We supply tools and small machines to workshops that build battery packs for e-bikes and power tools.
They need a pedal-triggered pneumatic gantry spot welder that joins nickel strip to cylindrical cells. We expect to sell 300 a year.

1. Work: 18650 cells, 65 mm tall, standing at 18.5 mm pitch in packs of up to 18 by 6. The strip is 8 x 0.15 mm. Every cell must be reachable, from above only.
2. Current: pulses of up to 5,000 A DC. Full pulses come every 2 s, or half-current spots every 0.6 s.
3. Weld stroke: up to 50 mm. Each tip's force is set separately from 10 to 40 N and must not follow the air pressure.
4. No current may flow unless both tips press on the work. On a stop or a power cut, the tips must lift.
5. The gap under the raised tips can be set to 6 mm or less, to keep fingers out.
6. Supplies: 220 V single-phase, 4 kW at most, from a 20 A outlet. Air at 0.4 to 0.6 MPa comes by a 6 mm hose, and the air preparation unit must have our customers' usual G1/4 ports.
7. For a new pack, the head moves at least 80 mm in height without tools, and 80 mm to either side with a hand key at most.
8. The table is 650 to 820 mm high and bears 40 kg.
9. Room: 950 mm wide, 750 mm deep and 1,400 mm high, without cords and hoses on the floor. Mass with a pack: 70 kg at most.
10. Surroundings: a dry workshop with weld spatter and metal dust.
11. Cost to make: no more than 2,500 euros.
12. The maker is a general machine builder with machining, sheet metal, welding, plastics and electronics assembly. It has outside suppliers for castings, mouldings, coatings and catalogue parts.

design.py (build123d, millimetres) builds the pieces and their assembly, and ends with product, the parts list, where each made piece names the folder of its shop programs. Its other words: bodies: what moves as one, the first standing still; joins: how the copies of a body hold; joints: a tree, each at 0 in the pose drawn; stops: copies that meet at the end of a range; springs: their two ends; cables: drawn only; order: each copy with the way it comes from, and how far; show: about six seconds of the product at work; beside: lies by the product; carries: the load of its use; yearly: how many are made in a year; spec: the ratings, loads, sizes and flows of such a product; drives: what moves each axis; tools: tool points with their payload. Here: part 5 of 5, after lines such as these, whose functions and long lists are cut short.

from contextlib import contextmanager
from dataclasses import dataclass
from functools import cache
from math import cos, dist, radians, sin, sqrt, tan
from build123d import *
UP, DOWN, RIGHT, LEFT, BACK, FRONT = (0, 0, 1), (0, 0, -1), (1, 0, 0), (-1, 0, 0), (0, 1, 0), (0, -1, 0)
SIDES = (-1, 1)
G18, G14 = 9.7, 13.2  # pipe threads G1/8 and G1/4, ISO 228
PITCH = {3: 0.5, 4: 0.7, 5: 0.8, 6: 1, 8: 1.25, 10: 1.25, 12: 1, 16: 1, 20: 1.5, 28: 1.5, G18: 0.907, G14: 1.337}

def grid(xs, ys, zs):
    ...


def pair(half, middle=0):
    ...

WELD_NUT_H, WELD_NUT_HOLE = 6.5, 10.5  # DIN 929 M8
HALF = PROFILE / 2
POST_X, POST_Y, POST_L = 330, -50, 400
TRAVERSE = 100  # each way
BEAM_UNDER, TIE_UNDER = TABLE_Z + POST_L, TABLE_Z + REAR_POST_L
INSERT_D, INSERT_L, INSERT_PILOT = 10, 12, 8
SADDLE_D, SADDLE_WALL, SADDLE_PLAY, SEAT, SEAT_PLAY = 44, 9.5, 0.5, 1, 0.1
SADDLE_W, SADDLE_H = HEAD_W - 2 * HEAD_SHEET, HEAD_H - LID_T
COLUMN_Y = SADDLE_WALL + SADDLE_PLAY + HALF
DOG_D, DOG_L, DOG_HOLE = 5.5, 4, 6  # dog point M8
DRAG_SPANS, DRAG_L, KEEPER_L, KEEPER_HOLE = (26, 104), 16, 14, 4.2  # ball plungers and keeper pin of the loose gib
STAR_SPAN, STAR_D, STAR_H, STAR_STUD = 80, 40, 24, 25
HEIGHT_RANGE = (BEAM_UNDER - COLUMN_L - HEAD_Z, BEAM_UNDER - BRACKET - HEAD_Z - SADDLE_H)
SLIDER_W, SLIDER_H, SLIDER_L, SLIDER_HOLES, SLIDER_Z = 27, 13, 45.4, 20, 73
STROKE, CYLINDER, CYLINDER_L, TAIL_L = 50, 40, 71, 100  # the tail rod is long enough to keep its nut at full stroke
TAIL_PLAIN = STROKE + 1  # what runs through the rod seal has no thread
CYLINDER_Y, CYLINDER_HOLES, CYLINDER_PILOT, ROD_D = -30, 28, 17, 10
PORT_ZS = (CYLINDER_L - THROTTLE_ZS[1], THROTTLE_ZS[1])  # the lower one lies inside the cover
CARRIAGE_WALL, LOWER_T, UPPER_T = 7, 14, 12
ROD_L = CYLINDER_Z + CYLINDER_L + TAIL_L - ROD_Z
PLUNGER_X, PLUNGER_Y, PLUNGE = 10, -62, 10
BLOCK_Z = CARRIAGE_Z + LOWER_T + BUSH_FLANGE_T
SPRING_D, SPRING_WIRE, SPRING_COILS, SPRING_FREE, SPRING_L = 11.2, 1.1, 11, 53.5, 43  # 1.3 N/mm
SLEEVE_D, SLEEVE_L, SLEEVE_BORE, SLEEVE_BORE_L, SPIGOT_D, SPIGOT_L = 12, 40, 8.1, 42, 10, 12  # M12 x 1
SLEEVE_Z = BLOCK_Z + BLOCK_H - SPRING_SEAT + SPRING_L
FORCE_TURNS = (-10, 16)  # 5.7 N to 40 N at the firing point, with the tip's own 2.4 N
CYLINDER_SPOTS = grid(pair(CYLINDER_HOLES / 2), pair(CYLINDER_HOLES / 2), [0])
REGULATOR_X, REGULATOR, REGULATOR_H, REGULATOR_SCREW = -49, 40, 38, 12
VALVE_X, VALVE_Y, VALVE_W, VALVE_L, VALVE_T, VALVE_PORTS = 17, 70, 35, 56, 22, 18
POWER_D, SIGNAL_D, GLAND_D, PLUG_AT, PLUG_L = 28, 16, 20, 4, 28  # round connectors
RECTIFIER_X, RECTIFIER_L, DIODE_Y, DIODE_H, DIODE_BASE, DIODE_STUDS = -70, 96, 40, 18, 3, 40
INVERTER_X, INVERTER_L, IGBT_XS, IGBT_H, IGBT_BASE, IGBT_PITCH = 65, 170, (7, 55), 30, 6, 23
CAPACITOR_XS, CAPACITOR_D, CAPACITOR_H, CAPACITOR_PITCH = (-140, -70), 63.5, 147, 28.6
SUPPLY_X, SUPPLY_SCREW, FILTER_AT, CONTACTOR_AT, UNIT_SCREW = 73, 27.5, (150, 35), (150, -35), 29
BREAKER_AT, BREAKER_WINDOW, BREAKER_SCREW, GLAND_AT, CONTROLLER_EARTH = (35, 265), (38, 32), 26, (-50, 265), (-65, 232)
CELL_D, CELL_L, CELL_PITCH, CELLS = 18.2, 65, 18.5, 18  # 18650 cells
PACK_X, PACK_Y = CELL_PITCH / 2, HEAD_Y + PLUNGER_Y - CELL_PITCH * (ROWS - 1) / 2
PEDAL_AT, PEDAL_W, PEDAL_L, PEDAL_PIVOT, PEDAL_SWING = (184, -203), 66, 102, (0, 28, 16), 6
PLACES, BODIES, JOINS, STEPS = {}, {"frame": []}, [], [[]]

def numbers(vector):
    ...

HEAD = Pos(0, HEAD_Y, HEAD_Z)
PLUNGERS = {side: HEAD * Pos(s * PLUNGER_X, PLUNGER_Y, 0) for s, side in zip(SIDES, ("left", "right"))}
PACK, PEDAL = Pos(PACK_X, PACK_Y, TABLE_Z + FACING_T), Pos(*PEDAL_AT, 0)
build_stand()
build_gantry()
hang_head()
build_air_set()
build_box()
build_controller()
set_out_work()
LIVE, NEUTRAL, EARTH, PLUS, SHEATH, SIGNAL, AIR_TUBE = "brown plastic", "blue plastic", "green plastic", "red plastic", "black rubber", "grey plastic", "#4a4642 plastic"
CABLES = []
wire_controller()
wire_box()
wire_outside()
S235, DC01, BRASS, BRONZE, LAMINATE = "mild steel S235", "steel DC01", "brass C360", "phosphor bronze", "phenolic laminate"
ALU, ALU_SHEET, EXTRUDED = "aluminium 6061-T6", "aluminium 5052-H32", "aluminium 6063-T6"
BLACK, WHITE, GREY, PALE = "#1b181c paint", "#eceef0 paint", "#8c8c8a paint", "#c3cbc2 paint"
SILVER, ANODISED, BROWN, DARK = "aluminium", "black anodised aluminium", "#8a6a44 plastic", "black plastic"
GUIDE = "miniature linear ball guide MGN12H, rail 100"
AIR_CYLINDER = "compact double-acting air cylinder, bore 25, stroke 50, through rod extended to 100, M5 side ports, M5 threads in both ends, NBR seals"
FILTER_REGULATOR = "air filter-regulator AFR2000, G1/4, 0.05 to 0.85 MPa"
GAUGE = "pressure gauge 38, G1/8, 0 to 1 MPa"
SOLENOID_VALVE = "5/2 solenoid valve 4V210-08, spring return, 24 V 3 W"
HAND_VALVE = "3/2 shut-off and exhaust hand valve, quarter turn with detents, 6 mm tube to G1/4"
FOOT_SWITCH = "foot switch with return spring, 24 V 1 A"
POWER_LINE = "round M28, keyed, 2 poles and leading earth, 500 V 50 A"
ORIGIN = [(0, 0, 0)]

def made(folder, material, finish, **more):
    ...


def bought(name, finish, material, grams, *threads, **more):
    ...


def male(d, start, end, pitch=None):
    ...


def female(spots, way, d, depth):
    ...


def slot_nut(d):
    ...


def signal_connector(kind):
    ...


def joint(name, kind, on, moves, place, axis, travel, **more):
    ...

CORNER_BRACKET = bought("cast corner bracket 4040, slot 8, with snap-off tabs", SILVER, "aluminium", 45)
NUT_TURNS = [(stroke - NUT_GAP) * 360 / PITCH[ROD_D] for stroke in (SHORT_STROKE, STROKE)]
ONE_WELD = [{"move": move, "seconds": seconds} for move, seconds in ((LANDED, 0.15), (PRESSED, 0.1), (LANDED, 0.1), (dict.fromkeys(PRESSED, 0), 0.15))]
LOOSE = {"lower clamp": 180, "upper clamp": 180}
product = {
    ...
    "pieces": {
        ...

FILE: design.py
        "Controller cover": made("controller_cover", DC01, GREY),
        "Controller side": made("controller_side", DC01, GREY),
        "Bezel": made("bezel", "ABS V0", "#22223a plastic"),
        "Fascia": made("fascia", "PC", "#2b2b4c plastic"),
        "Inverter sink": made("inverter_sink", EXTRUDED, SILVER),
        "Link bar": made("link_bar", "copper", "copper"),
        "Capacitor bar": made("capacitor_bar", "copper", "copper"),
        "Bridge bar": made("bridge_bar", "copper", "copper"),
        "Deck": made("deck", "galvanised steel DX51D", "zinc steel"),
        "Deck pillar": made("deck_pillar", ALU, SILVER),
        "Control board": made("control_board", "FR4", "green plastic"),
        "Key board": made("key_board", "FR4", "green plastic"),
        "Levelling foot": bought("levelling foot M8 x 40, steel pad 44", "chrome", "steel", 75, male(8, 17, 55)),
        "Wood insert": bought("screw-in insert for wood M6 x 12, DIN 7965", "zinc steel", "steel", 4, female(ORIGIN, UP, 6, INSERT_L), male(INSERT_D, 0, INSERT_L, -3)),
        "Bracket": CORNER_BRACKET,
        "Foot bracket": CORNER_BRACKET,
        "Slot nut M8": slot_nut(8),
        "Column nut": slot_nut(8),
        "Travel stop": slot_nut(8),
        "Slot nut M5": slot_nut(5),
        "End cap": bought("end cap for extrusion 4040", DARK, "PA6", 6),
        "Star knob": bought("star knob 40 with steel stud M8 x 25, dog point", DARK, "steel", 32, male(8, DOG_L, STAR_STUD)),
        "Ball plunger": bought("ball plunger screw M8 x 16, 36 to 60 N, with thread lock", "blackened steel", "steel", 4, male(8, SADDLE_PLAY, SADDLE_PLAY + DRAG_L)),
        "Thumb screw": bought("terminal thumb screw M3 x 8, insulated head", DARK, "brass", 4, male(3, 0, -8)),
        "Guide rail": bought(GUIDE, "steel", "hardened steel", 65),
        "Guide slider": bought(GUIDE, "steel", "hardened steel", 54, female(grid(pair(SLIDER_HOLES / 2), [-SLIDER_H], pair(SLIDER_HOLES / 2)), BACK, 3, 3.5)),
        "Cylinder": bought(AIR_CYLINDER, SILVER, "aluminium", 210, female(CYLINDER_SPOTS, UP, 5, 14), female([(x, y, CYLINDER_L) for x, y, _ in CYLINDER_SPOTS], DOWN, 5, 14), female(grid([-CYLINDER / 2], [0], PORT_ZS), RIGHT, 5, 6)),
        "Piston rod": bought(AIR_CYLINDER, "chrome", "steel", 105, female(ORIGIN, UP, 6, 12), male(ROD_D, ROD_L - TAIL_L + TAIL_PLAIN, ROD_L)),
        "Shoulder screw": bought("shoulder screw ISO 7379 8 x 12, M6", "blackened steel", "steel", 12, male(6, -UPPER_T, -UPPER_T - 11)),
        "Throttle": bought("one-way throttle, elbow M5 to 6 mm tube", DARK, "brass", 9, male(5, 0, -4)),
        "Barb elbow": bought("miniature barb elbow M5 to 6 x 4 tube", "nickel", "brass", 4, male(5, 0, -4)),
        "Riser tube": bought("nylon air tube 6 x 4", AIR_TUBE, "PA12", 0.3),
        "Line throttle": bought("one-way throttle, in-line elbow for 6 mm tube", DARK, "PBT", 7),
        "Optical switch": bought("slotted optical switch 24 V 15 mA, PNP, light-on, slot 5, with lead", DARK, "PBT", 4),
        "Lug M6": bought("tube cable lug 50 mm2, M6", "brass", "copper", 20),
        "Lug M8": bought("tube cable lug 50 mm2, M8", "copper", "copper", 20),
        "Shunt ferrule": bought("pressed end of a flexible copper shunt 35 mm2, strands 0.05, M6", "brass", "copper", 9),
        "Sense tag": bought("ring terminal 0.5 mm2, M3", "brass", "copper", 0.5),
        "Earth terminal": bought("ring terminal 4 mm2, M4", "brass", "copper", 1.5),
        "Bonding terminal": bought("ring terminal 4 mm2, M8", "brass", "copper", 2.5),
        "Ring terminal M5": bought("ring terminal 6 mm2, M5", "brass", "copper", 1.5),
        "Regulator": bought(FILTER_REGULATOR, "#2c2c36 paint", "aluminium", 190, *[female([(s * REGULATOR / 2, 0, 0)], (-s, 0, 0), G14, 10) for s in SIDES],
                            female(grid(pair(REGULATOR_SCREW), [REGULATOR / 2], [0]), FRONT, 5, 9), female([(0, -REGULATOR / 2, 0)], BACK, G18, 8)),
        "Filter bowl": bought(FILTER_REGULATOR, "#ddd8cc plastic", "PC", 35),
        "Gauge": bought(GAUGE, "#55555f paint", "steel", 45, male(G18, 0, -7)),
        "Gauge dial": bought(GAUGE, "white paint", "aluminium", 2),
        "Valve": bought(SOLENOID_VALVE, "#e4ddd0 paint", "aluminium", 120, female(grid([-VALVE_W / 2], pair(VALVE_PORTS / 2), [VALVE_T / 2]), RIGHT, G14, 9),
                        female([(VALVE_W / 2, 0, VALVE_T / 2)], LEFT, G14, 9), female(grid([VALVE_W / 2], pair(VALVE_PORTS), [VALVE_T / 2]), LEFT, G18, 8)),
        "Valve coil": bought(SOLENOID_VALVE, "#2c2c36 plastic", "PA6", 100),
        "Straight fitting": bought("push-in fitting G1/4 to 6 mm tube", DARK, "brass", 16, male(G14, 0, -8)),
        "Elbow fitting": bought("swivel push-in elbow G1/4 to 6 mm tube", DARK, "brass", 18, male(G14, 0, -8)),
        "Air inlet": bought(HAND_VALVE, DARK, "brass", 30, male(G14, 0, -8)),
        "Air knob": bought(HAND_VALVE, DARK, "PBT", 3),
        "Silencer": bought("sintered silencer G1/8", "brass", "brass", 8, male(G18, 0, -6)),
        "Box foot": bought("equipment foot 30 x 11, bored for M6", DARK, "PA6", 8),
        "Fan": bought("fan 80 x 25, 24 V 2 W", DARK, "PBT", 80),
        "Sink fan": bought("fan 30 x 10, 24 V 1 W", DARK, "PBT", 8),
        **{f"Filter mat {rows}": bought("polyester filter mat 3 mm, flame-retardant, cut to size", DARK, "PBT", rows * 0.25) for rows in (4, 9, 15, 18)},
        "Power socket": bought(f"panel socket, female, {POWER_LINE}", "nickel", "zinc", 45, male(POWER_D, 0, 10)),
        "Power plug": bought(f"cable plug, male, grips 10 to 12.5, {POWER_LINE}", DARK, "zinc", 70, female(ORIGIN, UP, POWER_D, 6)),
        "Power inlet": bought(f"panel socket, male, {POWER_LINE}", "nickel", "zinc", 40, male(POWER_D, 0, 10)),
        "Power coupler": bought(f"cable plug, female, grips 10 to 12.5, {POWER_LINE}", DARK, "zinc", 75, female(ORIGIN, UP, POWER_D, 6)),
        **signal_connector("Signal"),
        **signal_connector("Head"),
        **signal_connector("Valve"),
        **signal_connector("Pedal"),
        "Power nut": bought("panel nut M28 x 1.5", "nickel", "brass", 7, female(ORIGIN, UP, POWER_D, 3)),
        "Signal nut": bought("panel nut M16 x 1", "nickel", "brass", 3, female(ORIGIN, UP, SIGNAL_D, 3)),
        "Gland nut": bought("panel nut M20 x 1.5", "nickel", "brass", 5, female(ORIGIN, UP, GLAND_D, 3)),
        "Mains gland": bought("cable gland M20 x 1.5 with cord grip", DARK, "PA6", 12, male(GLAND_D, 0, -9)),
        "Core half": bought("cut E core half 144 x 45 x 60, grain-oriented strip 0.1", "blackened steel", "electrical steel", 2100),
        "Primary winding": bought("profiled copper litz wire 16 mm2 in three layers of polyimide, 11 turns", "#a8551e paint", "copper", 500),
        "Diode module": bought("Schottky diode module 100 V 800 A, 10 kA pulse, base cathode", DARK, "copper", 110, female(grid(pair(DIODE_STUDS / 2), [0], [DIODE_H]), DOWN, 6, 11)),
        "Diode snubber": bought("potted RC snubber 220 nF and 4.7 ohms, 250 V, with foot and wire", "blue plastic", "PBT", 4),
        "Current coil": bought("Rogowski current sensor 10 kA for a 24 x 4 bar", "blue plastic", "PBT", 12),
        "Thermostat": bought("thermostat KSD301, opens at 85 C", "steel", "steel", 5),
        "IGBT module": bought("IGBT half-bridge module 600 V 400 A with isolated driver", "white plastic", "copper", 260, female(grid([0], (-IGBT_PITCH, 0, IGBT_PITCH), [IGBT_H]), DOWN, 5, 11)),
        "Link snubber": bought("film snubber capacitor 2.2 uF 700 V, lugs 23 apart", "#d8c25a plastic", "PP", 55),
        "Link fuse": bought("semiconductor fuse 125 A, 500 V DC, bolted tags", "white plastic", "copper", 55),
        "Primary sensor": bought("window current transformer 1000 to 1, 400 A pulse, with lead", "blue plastic", "PBT", 30),
        "Bridge rectifier": bought("bridge rectifier KBPC5010, 1000 V 50 A", "steel", "aluminium", 25),
        "Inrush limiter": bought("inrush limiter 230 V 25 A, 10 ohms cold, 1200 J, chassis mount", "brass", "aluminium", 80),
        "Capacitor": bought("electrolytic capacitor 6800 uF 400 V, sleeved, with base disc", "#1d2f66 plastic", "aluminium", 630,
                            female(grid([0], pair(CAPACITOR_PITCH / 2), [CAPACITOR_H]), DOWN, 5, 11)),
        "Capacitor clamp": bought("ring clamp with screw for a 63.5 can, two feet", "zinc steel", "steel", 35),
        "Bleeder": bought("resistor 10 kilohms 50 W, chassis mount", "brass", "aluminium", 25),
        "Auxiliary supply": bought("enclosed power supply 230 V to 24 V 1.5 A, fused", SILVER, "steel", 230, female(grid([0], pair(SUPPLY_SCREW), [0]), UP, 3, 6)),
        "Mains filter": bought("mains filter 250 V 20 A", "nickel", "steel", 180),
        "Contactor": bought("contactor, 2 poles 250 V 25 A, coil 24 V 3 W", "grey plastic", "PA6", 190),
        "Breaker": bought("panel circuit breaker and mains switch, 2 poles 250 V 20 A", DARK, "brass", 140, female(grid(pair(BREAKER_SCREW), [0], [0]), DOWN, 3, 6)),
        "Display": bought("graphic LCD module 128 x 64, serial, backlit, 5 V 60 mA", "#d8f4ff plastic", "FR4", 70),
        "Key": bought("tactile switch 12 x 12 with cap, 12 V 50 mA", "light grey plastic", "brass", 2),
        "Lamp": bought("indicator LED, 3 mm on a spacer, 2 V 5 mA", "#9aa39a plastic", "brass", 0.3),
        "Pedal base": bought(FOOT_SWITCH, "black paint", "steel", 130),
        "Pedal treadle": bought(FOOT_SWITCH, "#3a3846 paint", "steel", 80),
        "Cell row": bought("eighteen 18650 cells on their lower strip", "#6fa81e plastic", "steel", 800, prop=True),
        "Cell frame": bought("cell holder frame 18 x 6", "#0e302c plastic", "ABS", 90, prop=True),
        "Nickel strip": bought("nickel strip 8 x 0.15", "nickel", "nickel", 3.5, prop=True),
        "Stop switch": {"bought": "SWITCH rocker", "finish": "white plastic"},
        "Controller foot": {"bought": "FOOT 20x8"},
        "Guide pin": {"bought": "ISO2338 4x36"},
        "Keeper pin": {"bought": "ISO2338 4x14"},
        "Cross pin": bought("slotted spring pin ISO 8752 2 x 10", "blackened steel", "steel", 0.2),
        "Earth stud": {"bought": "STUD M4x12"},
        "Clinch nut M3": {"bought": "CLINCH M3"},
        "Clinch nut M4": {"bought": "CLINCH M4"},
        "Clinch nut M6": {"bought": "CLINCH M6"},
        "Standoff M3x8": {"bought": "STANDOFF M3x8"},
        "Standoff M3x10": {"bought": "STANDOFF M3x10"},
        "Washer M5": {"bought": "ISO7089 M5"},
        "Washer M6": {"bought": "ISO7089 M6"},
        "Wide washer M8": bought("large washer ISO 7093 M8", "zinc steel", "steel", 6),
        "Conical washer M6": bought("conical lock washer DIN 6796 M6", "zinc steel", "steel", 1.4),
        "Conical washer M8": bought("conical lock washer DIN 6796 M8", "zinc steel", "steel", 3.1),
        "Lock washer M8": bought("toothed lock washer DIN 6797 M8", "zinc steel", "steel", 0.5),
        "Weld nut M8": bought("weld nut DIN 929 M8, unplated", "steel", "steel", 6, female(ORIGIN, UP, 8, WELD_NUT_H)),
        "Tube plug": bought("ribbed plug for square tube 30 x 1.5", DARK, "HDPE", 5),
        "Lock washer M4": bought("toothed lock washer DIN 6797 M4", "zinc steel", "steel", 0.1),
        "Nut M4": {"bought": "ISO4032 M4"},
        "Nut M5": {"bought": "ISO4032 M5"},
        "Nut M6": {"bought": "ISO4032 M6"},
        "Nut M8": {"bought": "ISO4032 M8"},
        "Lock nut M8": {"bought": "ISO7040 M8"},
        "Nut lock screw": bought("set screw M4 x 5 with brass pad", "blackened steel", "steel", 0.4, male(4, 0, -5)),
        "Drag screw": bought("set screw M4 x 6 with nylon pad", "blackened steel", "steel", 0.4, male(4, 0, -6)),
        "Case screw": bought("pan head screw M3 x 6 with captive toothed washer", "zinc steel", "steel", 0.8, male(3, 0, -6)),
        "Box screw": bought("flanged button head screw M6 x 35", "zinc steel", "steel", 8, male(6, 0, -35)),
        "Cover screw": {"bought": "ISO7380 M3x6", "finish": "blackened steel"},
        "Bezel screw": {"bought": "TAPPING 2.2x6.5"},
        "Fan screw": bought("thread-forming screw for plastics 5 x 12", "zinc steel", "steel", 2, male(5, 0, -12, -1.8)),
        "Screw M3x8": {"bought": "ISO4762 M3x8"},
        "Screw M3x10": {"bought": "ISO4762 M3x10"},
        "Screw M3x16": {"bought": "ISO4762 M3x16"},
        "Screw M3x25": {"bought": "ISO4762 M3x25"},
        "Screw M4x10": {"bought": "ISO4762 M4x10"},
        "Screw M4x12": {"bought": "ISO4762 M4x12"},
        "Screw M5x16": {"bought": "ISO4762 M5x16"},
        "Screw M5x20": {"bought": "ISO4762 M5x20"},
        "Screw M5x60": {"bought": "ISO4762 M5x60"},
        "Screw M6x12": {"bought": "ISO4762 M6x12"},
        "Screw M6x16": {"bought": "ISO4762 M6x16"},
        "Screw M6x130": {"bought": "ISO4762 M6x130"},
        "Screw M8x16": {"bought": "ISO4762 M8x16"},
        "Screw M8x40": {"bought": "ISO4762 M8x40"},
        "Pan screw M3x4": {"bought": "ISO7045 M3x4"},
        "Pan screw M3x6": {"bought": "ISO7045 M3x6"},
        "Pan screw M3x10": {"bought": "ISO7045 M3x10"},
        "Pan screw M4x6": {"bought": "ISO7045 M4x6"},
        "Pan screw M4x10": {"bought": "ISO7045 M4x10"},
        "Pan screw M5x10": {"bought": "ISO7045 M5x10"},
        "Pan screw M5x12": {"bought": "ISO7045 M5x12"},
        "Sunk screw M4x12": {"bought": "ISO10642 M4x12"},
        "Sunk screw M4x16": {"bought": "ISO10642 M4x16"},
        "Sunk screw M5x16": {"bought": "ISO10642 M5x16"},
        "Sunk screw M8x30": {"bought": "ISO10642 M8x30"},
        "Button screw M8x20": {"bought": "ISO7380 M8x20"},
        "Set screw M4x4": {"bought": "ISO4026 M4x4"},
        "Set screw M4x6": {"bought": "ISO4026 M4x6"},
        "Set screw M8x12": {"bought": "ISO4026 M8x12"},
        "Bolt M6x12": {"bought": "ISO4017 M6x12"},
        "Bolt M6x16": {"bought": "ISO4017 M6x16"},
        "Bolt M6x20": {"bought": "ISO4017 M6x20"},
        "Bolt M6x30": {"bought": "ISO4017 M6x30"},
        "Bolt M8x12": {"bought": "ISO4017 M8x12"},
        "Bolt M8x16": {"bought": "ISO4017 M8x16"},
    },
    "bodies": BODIES,
    "joins": JOINS,
    "joints": [
        joint("head position", "slide", "frame", "column", Pos(0, POST_Y, BEAM_UNDER), RIGHT, pair(TRAVERSE), holds_by=["Column nut-1", "Beam-1"]),
        joint("head height", "slide", "column", "head", HEAD * Pos(0, COLUMN_Y, SADDLE_H / 2), UP, HEIGHT_RANGE, holds_by=["Gib-2", "Column-1"], after=LOOSE),
        # Star knobs, stop nut and force knobs have their working ranges; turned further out, they come off their threads
        *[joint(f"{level} clamp", "screw", "head", f"{level} star knob", place, RIGHT, (0, 360), pitch=PITCH[8]) for level, place in zip(("lower", "upper"), PLACES["Star knob"])],
        # The piston's bumper ends the up stroke, inside the cylinder
        joint("stroke", "slide", "head", "carriage", PLACES["Guide slider"][0], DOWN, (0, STROKE), after={"stroke stop": NUT_TURNS[1]}),
        joint("stroke stop", "screw", "carriage", "stop nut", PLACES["Stop nut"][0], UP, NUT_TURNS, pitch=PITCH[ROD_D], holds_by=["Nut lock screw-1", "Piston rod-1"]),
        *[joint(f"{side} plunger", "slide", "carriage", f"{side} tip", axis * Pos(0, 0, BLOCK_Z), UP, (0, PLUNGE)) for side, axis in PLUNGERS.items()],
        *[joint(f"{side} force", "screw", "carriage", f"{side} force knob", axis * Pos(0, 0, SLEEVE_Z), DOWN, [360 * turns for turns in FORCE_TURNS], pitch=PITCH[SLEEVE_D],
                holds_by=[f"Drag screw-{k}", f"Force sleeve-{k}"]) for k, (side, axis) in enumerate(PLUNGERS.items(), 1)],
        joint("air valve", "hinge", "frame", "air knob", PLACES["Air knob"][0], LEFT, (0, 90), holds_by=["Air inlet-1", "Air knob-1"]),
        joint("pedal", "hinge", "frame", "treadle", PEDAL * Pos(PEDAL_PIVOT), RIGHT, (0, PEDAL_SWING), holds_by=["Pedal base-1", "Pedal treadle-1"]),
        # Jig and pack lie free on the table, and the hand moves them any way
        joint("pack y", "slide", "frame", "jig", PACK, BACK, (-55, 445), loose=True),
        joint("pack x", "slide", "jig", "pack", PACK, RIGHT, pair(POST_X - HALF - CELL_PITCH * CELLS / 2, -PACK_X), loose=True),
    ],
    "stops": [
        *[{"joint": "head position", "at": at, "between": [f"Column nut-{k}", f"Travel stop-{k}"]} for k, at in enumerate(pair(TRAVERSE), 1)],
        {"joint": "head height", "at": HEIGHT_RANGE[0], "between": ["Saddle-1", "Column stop-1"]},
        {"joint": "head height", "at": HEIGHT_RANGE[1], "between": ["Saddle-1", f"Bracket-{len(PLACES['Bracket'])}"]},
        {"joint": "stroke", "at": STROKE, "between": ["Stop nut-1", "Cylinder-1"]},
        *[{"joint": f"{side} plunger", "at": at, "between": [f"{piece}-{k}", f"Guide bush-{k}"]}
          for k, side in enumerate(PLUNGERS, 1) for at, piece in ((0, "Stop block"), (PLUNGE, "Insulator"))],
        *[{"joint": f"{side} force", "at": 360 * FORCE_TURNS[1], "between": [f"Force knob-{k}", "Carriage-1"]} for k, side in enumerate(PLUNGERS, 1)],
    ],
    "springs": [
        {"copy": f"Tip spring-{k}", "from": [f"{side} force knob", numbers((axis * Pos(0, 0, SLEEVE_Z)).position)], "to": [f"{side} tip", numbers((axis * Pos(0, 0, SLEEVE_Z - SPRING_L)).position)]}
        for k, (side, axis) in enumerate(PLUNGERS.items(), 1)
    ],
    # 412 mm2 of piston round the through rod: 165 N at 0.4 MPa, 247 N at 0.6 MPa
    "drives": [{"joint": "stroke", "by": ["Cylinder-1", "Piston rod-1"], "rated": 165, "peak": 247, "speed": 250, "brake": False}],
    "tools": [{"on": f"Electrode-{k}", "at": numbers(place.position), "payload_kg": 4} for k, place in enumerate(PLACES["Electrode"], 1)],
    # Supply rails
    #   220 V AC, 18 A: cord, gland, breaker (20 A), filter; from there to the 24 V supply, and through contactor and inrush limiter to the bridge.
    #     The earth core goes to the controller's stud, and on through the primary cable to the box's stud. Wires from further studs of the chassis
    #     earth the filter, the deck, the 24 V supply and the inverter's sink, and outside the stand and the gantry. All their seats are masked in coating.
    #   310 V DC, 230 A in a pulse: bridge, 2 x 6800 uF, fuse (125 A), two IGBT half bridges (400 A) at 1.2 kHz, primary cable (13 A rms), 2 x 11 turns, 1.33 T at most.
    #     A full pulse takes 220 J and leaves 250 V. Switched off, the bleeder brings the link under 60 V in four minutes.
    #     With 2.2 uF on each half bridge, turning off 330 A at 10 % high mains peaks at 550 V.
    #   14 V DC, falling to 11.4 V: one turn each side of the centre tap, two diode modules, plus plate and minus bar, 50 mm2 leads, shunts, holders, electrodes.
    #     5000 A need 10.4 V: loop and weld 1.4 milliohms, 70 nH of leakage 0.34, the primary 0.05, diodes and IGBTs 1.5 V. So they last for 5 ms.
    #     The leads bear that every 1.5 s, or 2500 A every 0.4 s. Each 100 V diode blocks 31 V at most, and an RC snubber damps its ringing.
    #   24 V DC, 1.5 A: auxiliary supply to the control board. 5 V, 0.5 A: its converter, for processor, display, keys and lamps.
    # Outputs of the control board
    #   valve coil (0.13 A): Q1, plug "valve", grey cable along the beam.   contactor coil (0.13 A): Q2, plug "contactor".
    #   IGBT drivers: U3, plugs "gate A" and "gate B".   fans (0.25 A in all): plugs "fan" and "box".
    # Inputs
    #   pedal: U5, plug "pedal".   both optical switches, in series: U6.   current coil and tip voltage: U4. These come by the signal cable, plug "box".
    #     Each optical switch passes 24 V on while its flag leaves the beam clear, and the first one's output feeds the second.
    #     Without the second one's 24 V, AND gate U11 blocks both gate signals, whatever the processor does.
    #   thermostats of the rectifier (plug "box") and of the inverter (plug "sink"), in series: U7.
    #   primary sensor: plug "primary". At 330 A comparator U9 clears latch U10, which blocks both gate signals without the processor.
    # The latching stop switch (plug "stop") cuts the 24 V of valve, contactor and IGBT drivers: the current ends and the head rises.
    # Air, 0.4 to 0.6 MPa: hose, hand valve, filter-regulator, valve, two tubes, throttles, cylinder. At rest the valve feeds the lower port, which holds the head up.
    "cables": CABLES,
    "order": STEPS[0],
    "show": [
        {"move": {**LOOSE, "left force": 720, "right force": 720}, "seconds": 0.3},
        {"move": {"head height": 50}, "seconds": 0.6},
        {"move": {"head position": -60}, "seconds": 0.6},
        {"move": {"head position": 3 * CELL_PITCH}, "seconds": 0.8},
        {"move": {"head height": 0, "head position": 0}, "seconds": 0.7},
        {"move": dict.fromkeys(LOOSE, 0), "seconds": 0.2},
        *ONE_WELD,
        {"move": {"pack x": -CELL_PITCH}, "seconds": 0.3},
        *ONE_WELD,
        {"move": {"pack x": -2 * CELL_PITCH}, "seconds": 0.3},
        *ONE_WELD,
        {"move": {"pack x": 4 * CELL_PITCH, "pack y": 4 * CELL_PITCH}, "seconds": 0.7},
        *ONE_WELD,
        {"move": {"pack x": 0, "pack y": 0}, "seconds": 0.5},
    ],
    "carries": [{"on": ["Table-1"], "newtons": 400}],
    "beside": ["Pedal base-1", "Pedal treadle-1"],
    "spec": {"grams": 60000, "volts": 220, "watts": 4000, "mates": [["Regulator-1", "G1/4"]],
             "work": [{"drive": "stroke", "by": "fluid", "out": "stroke", "travel": STROKE, "newtons": 80, "rated": 165}]},
}
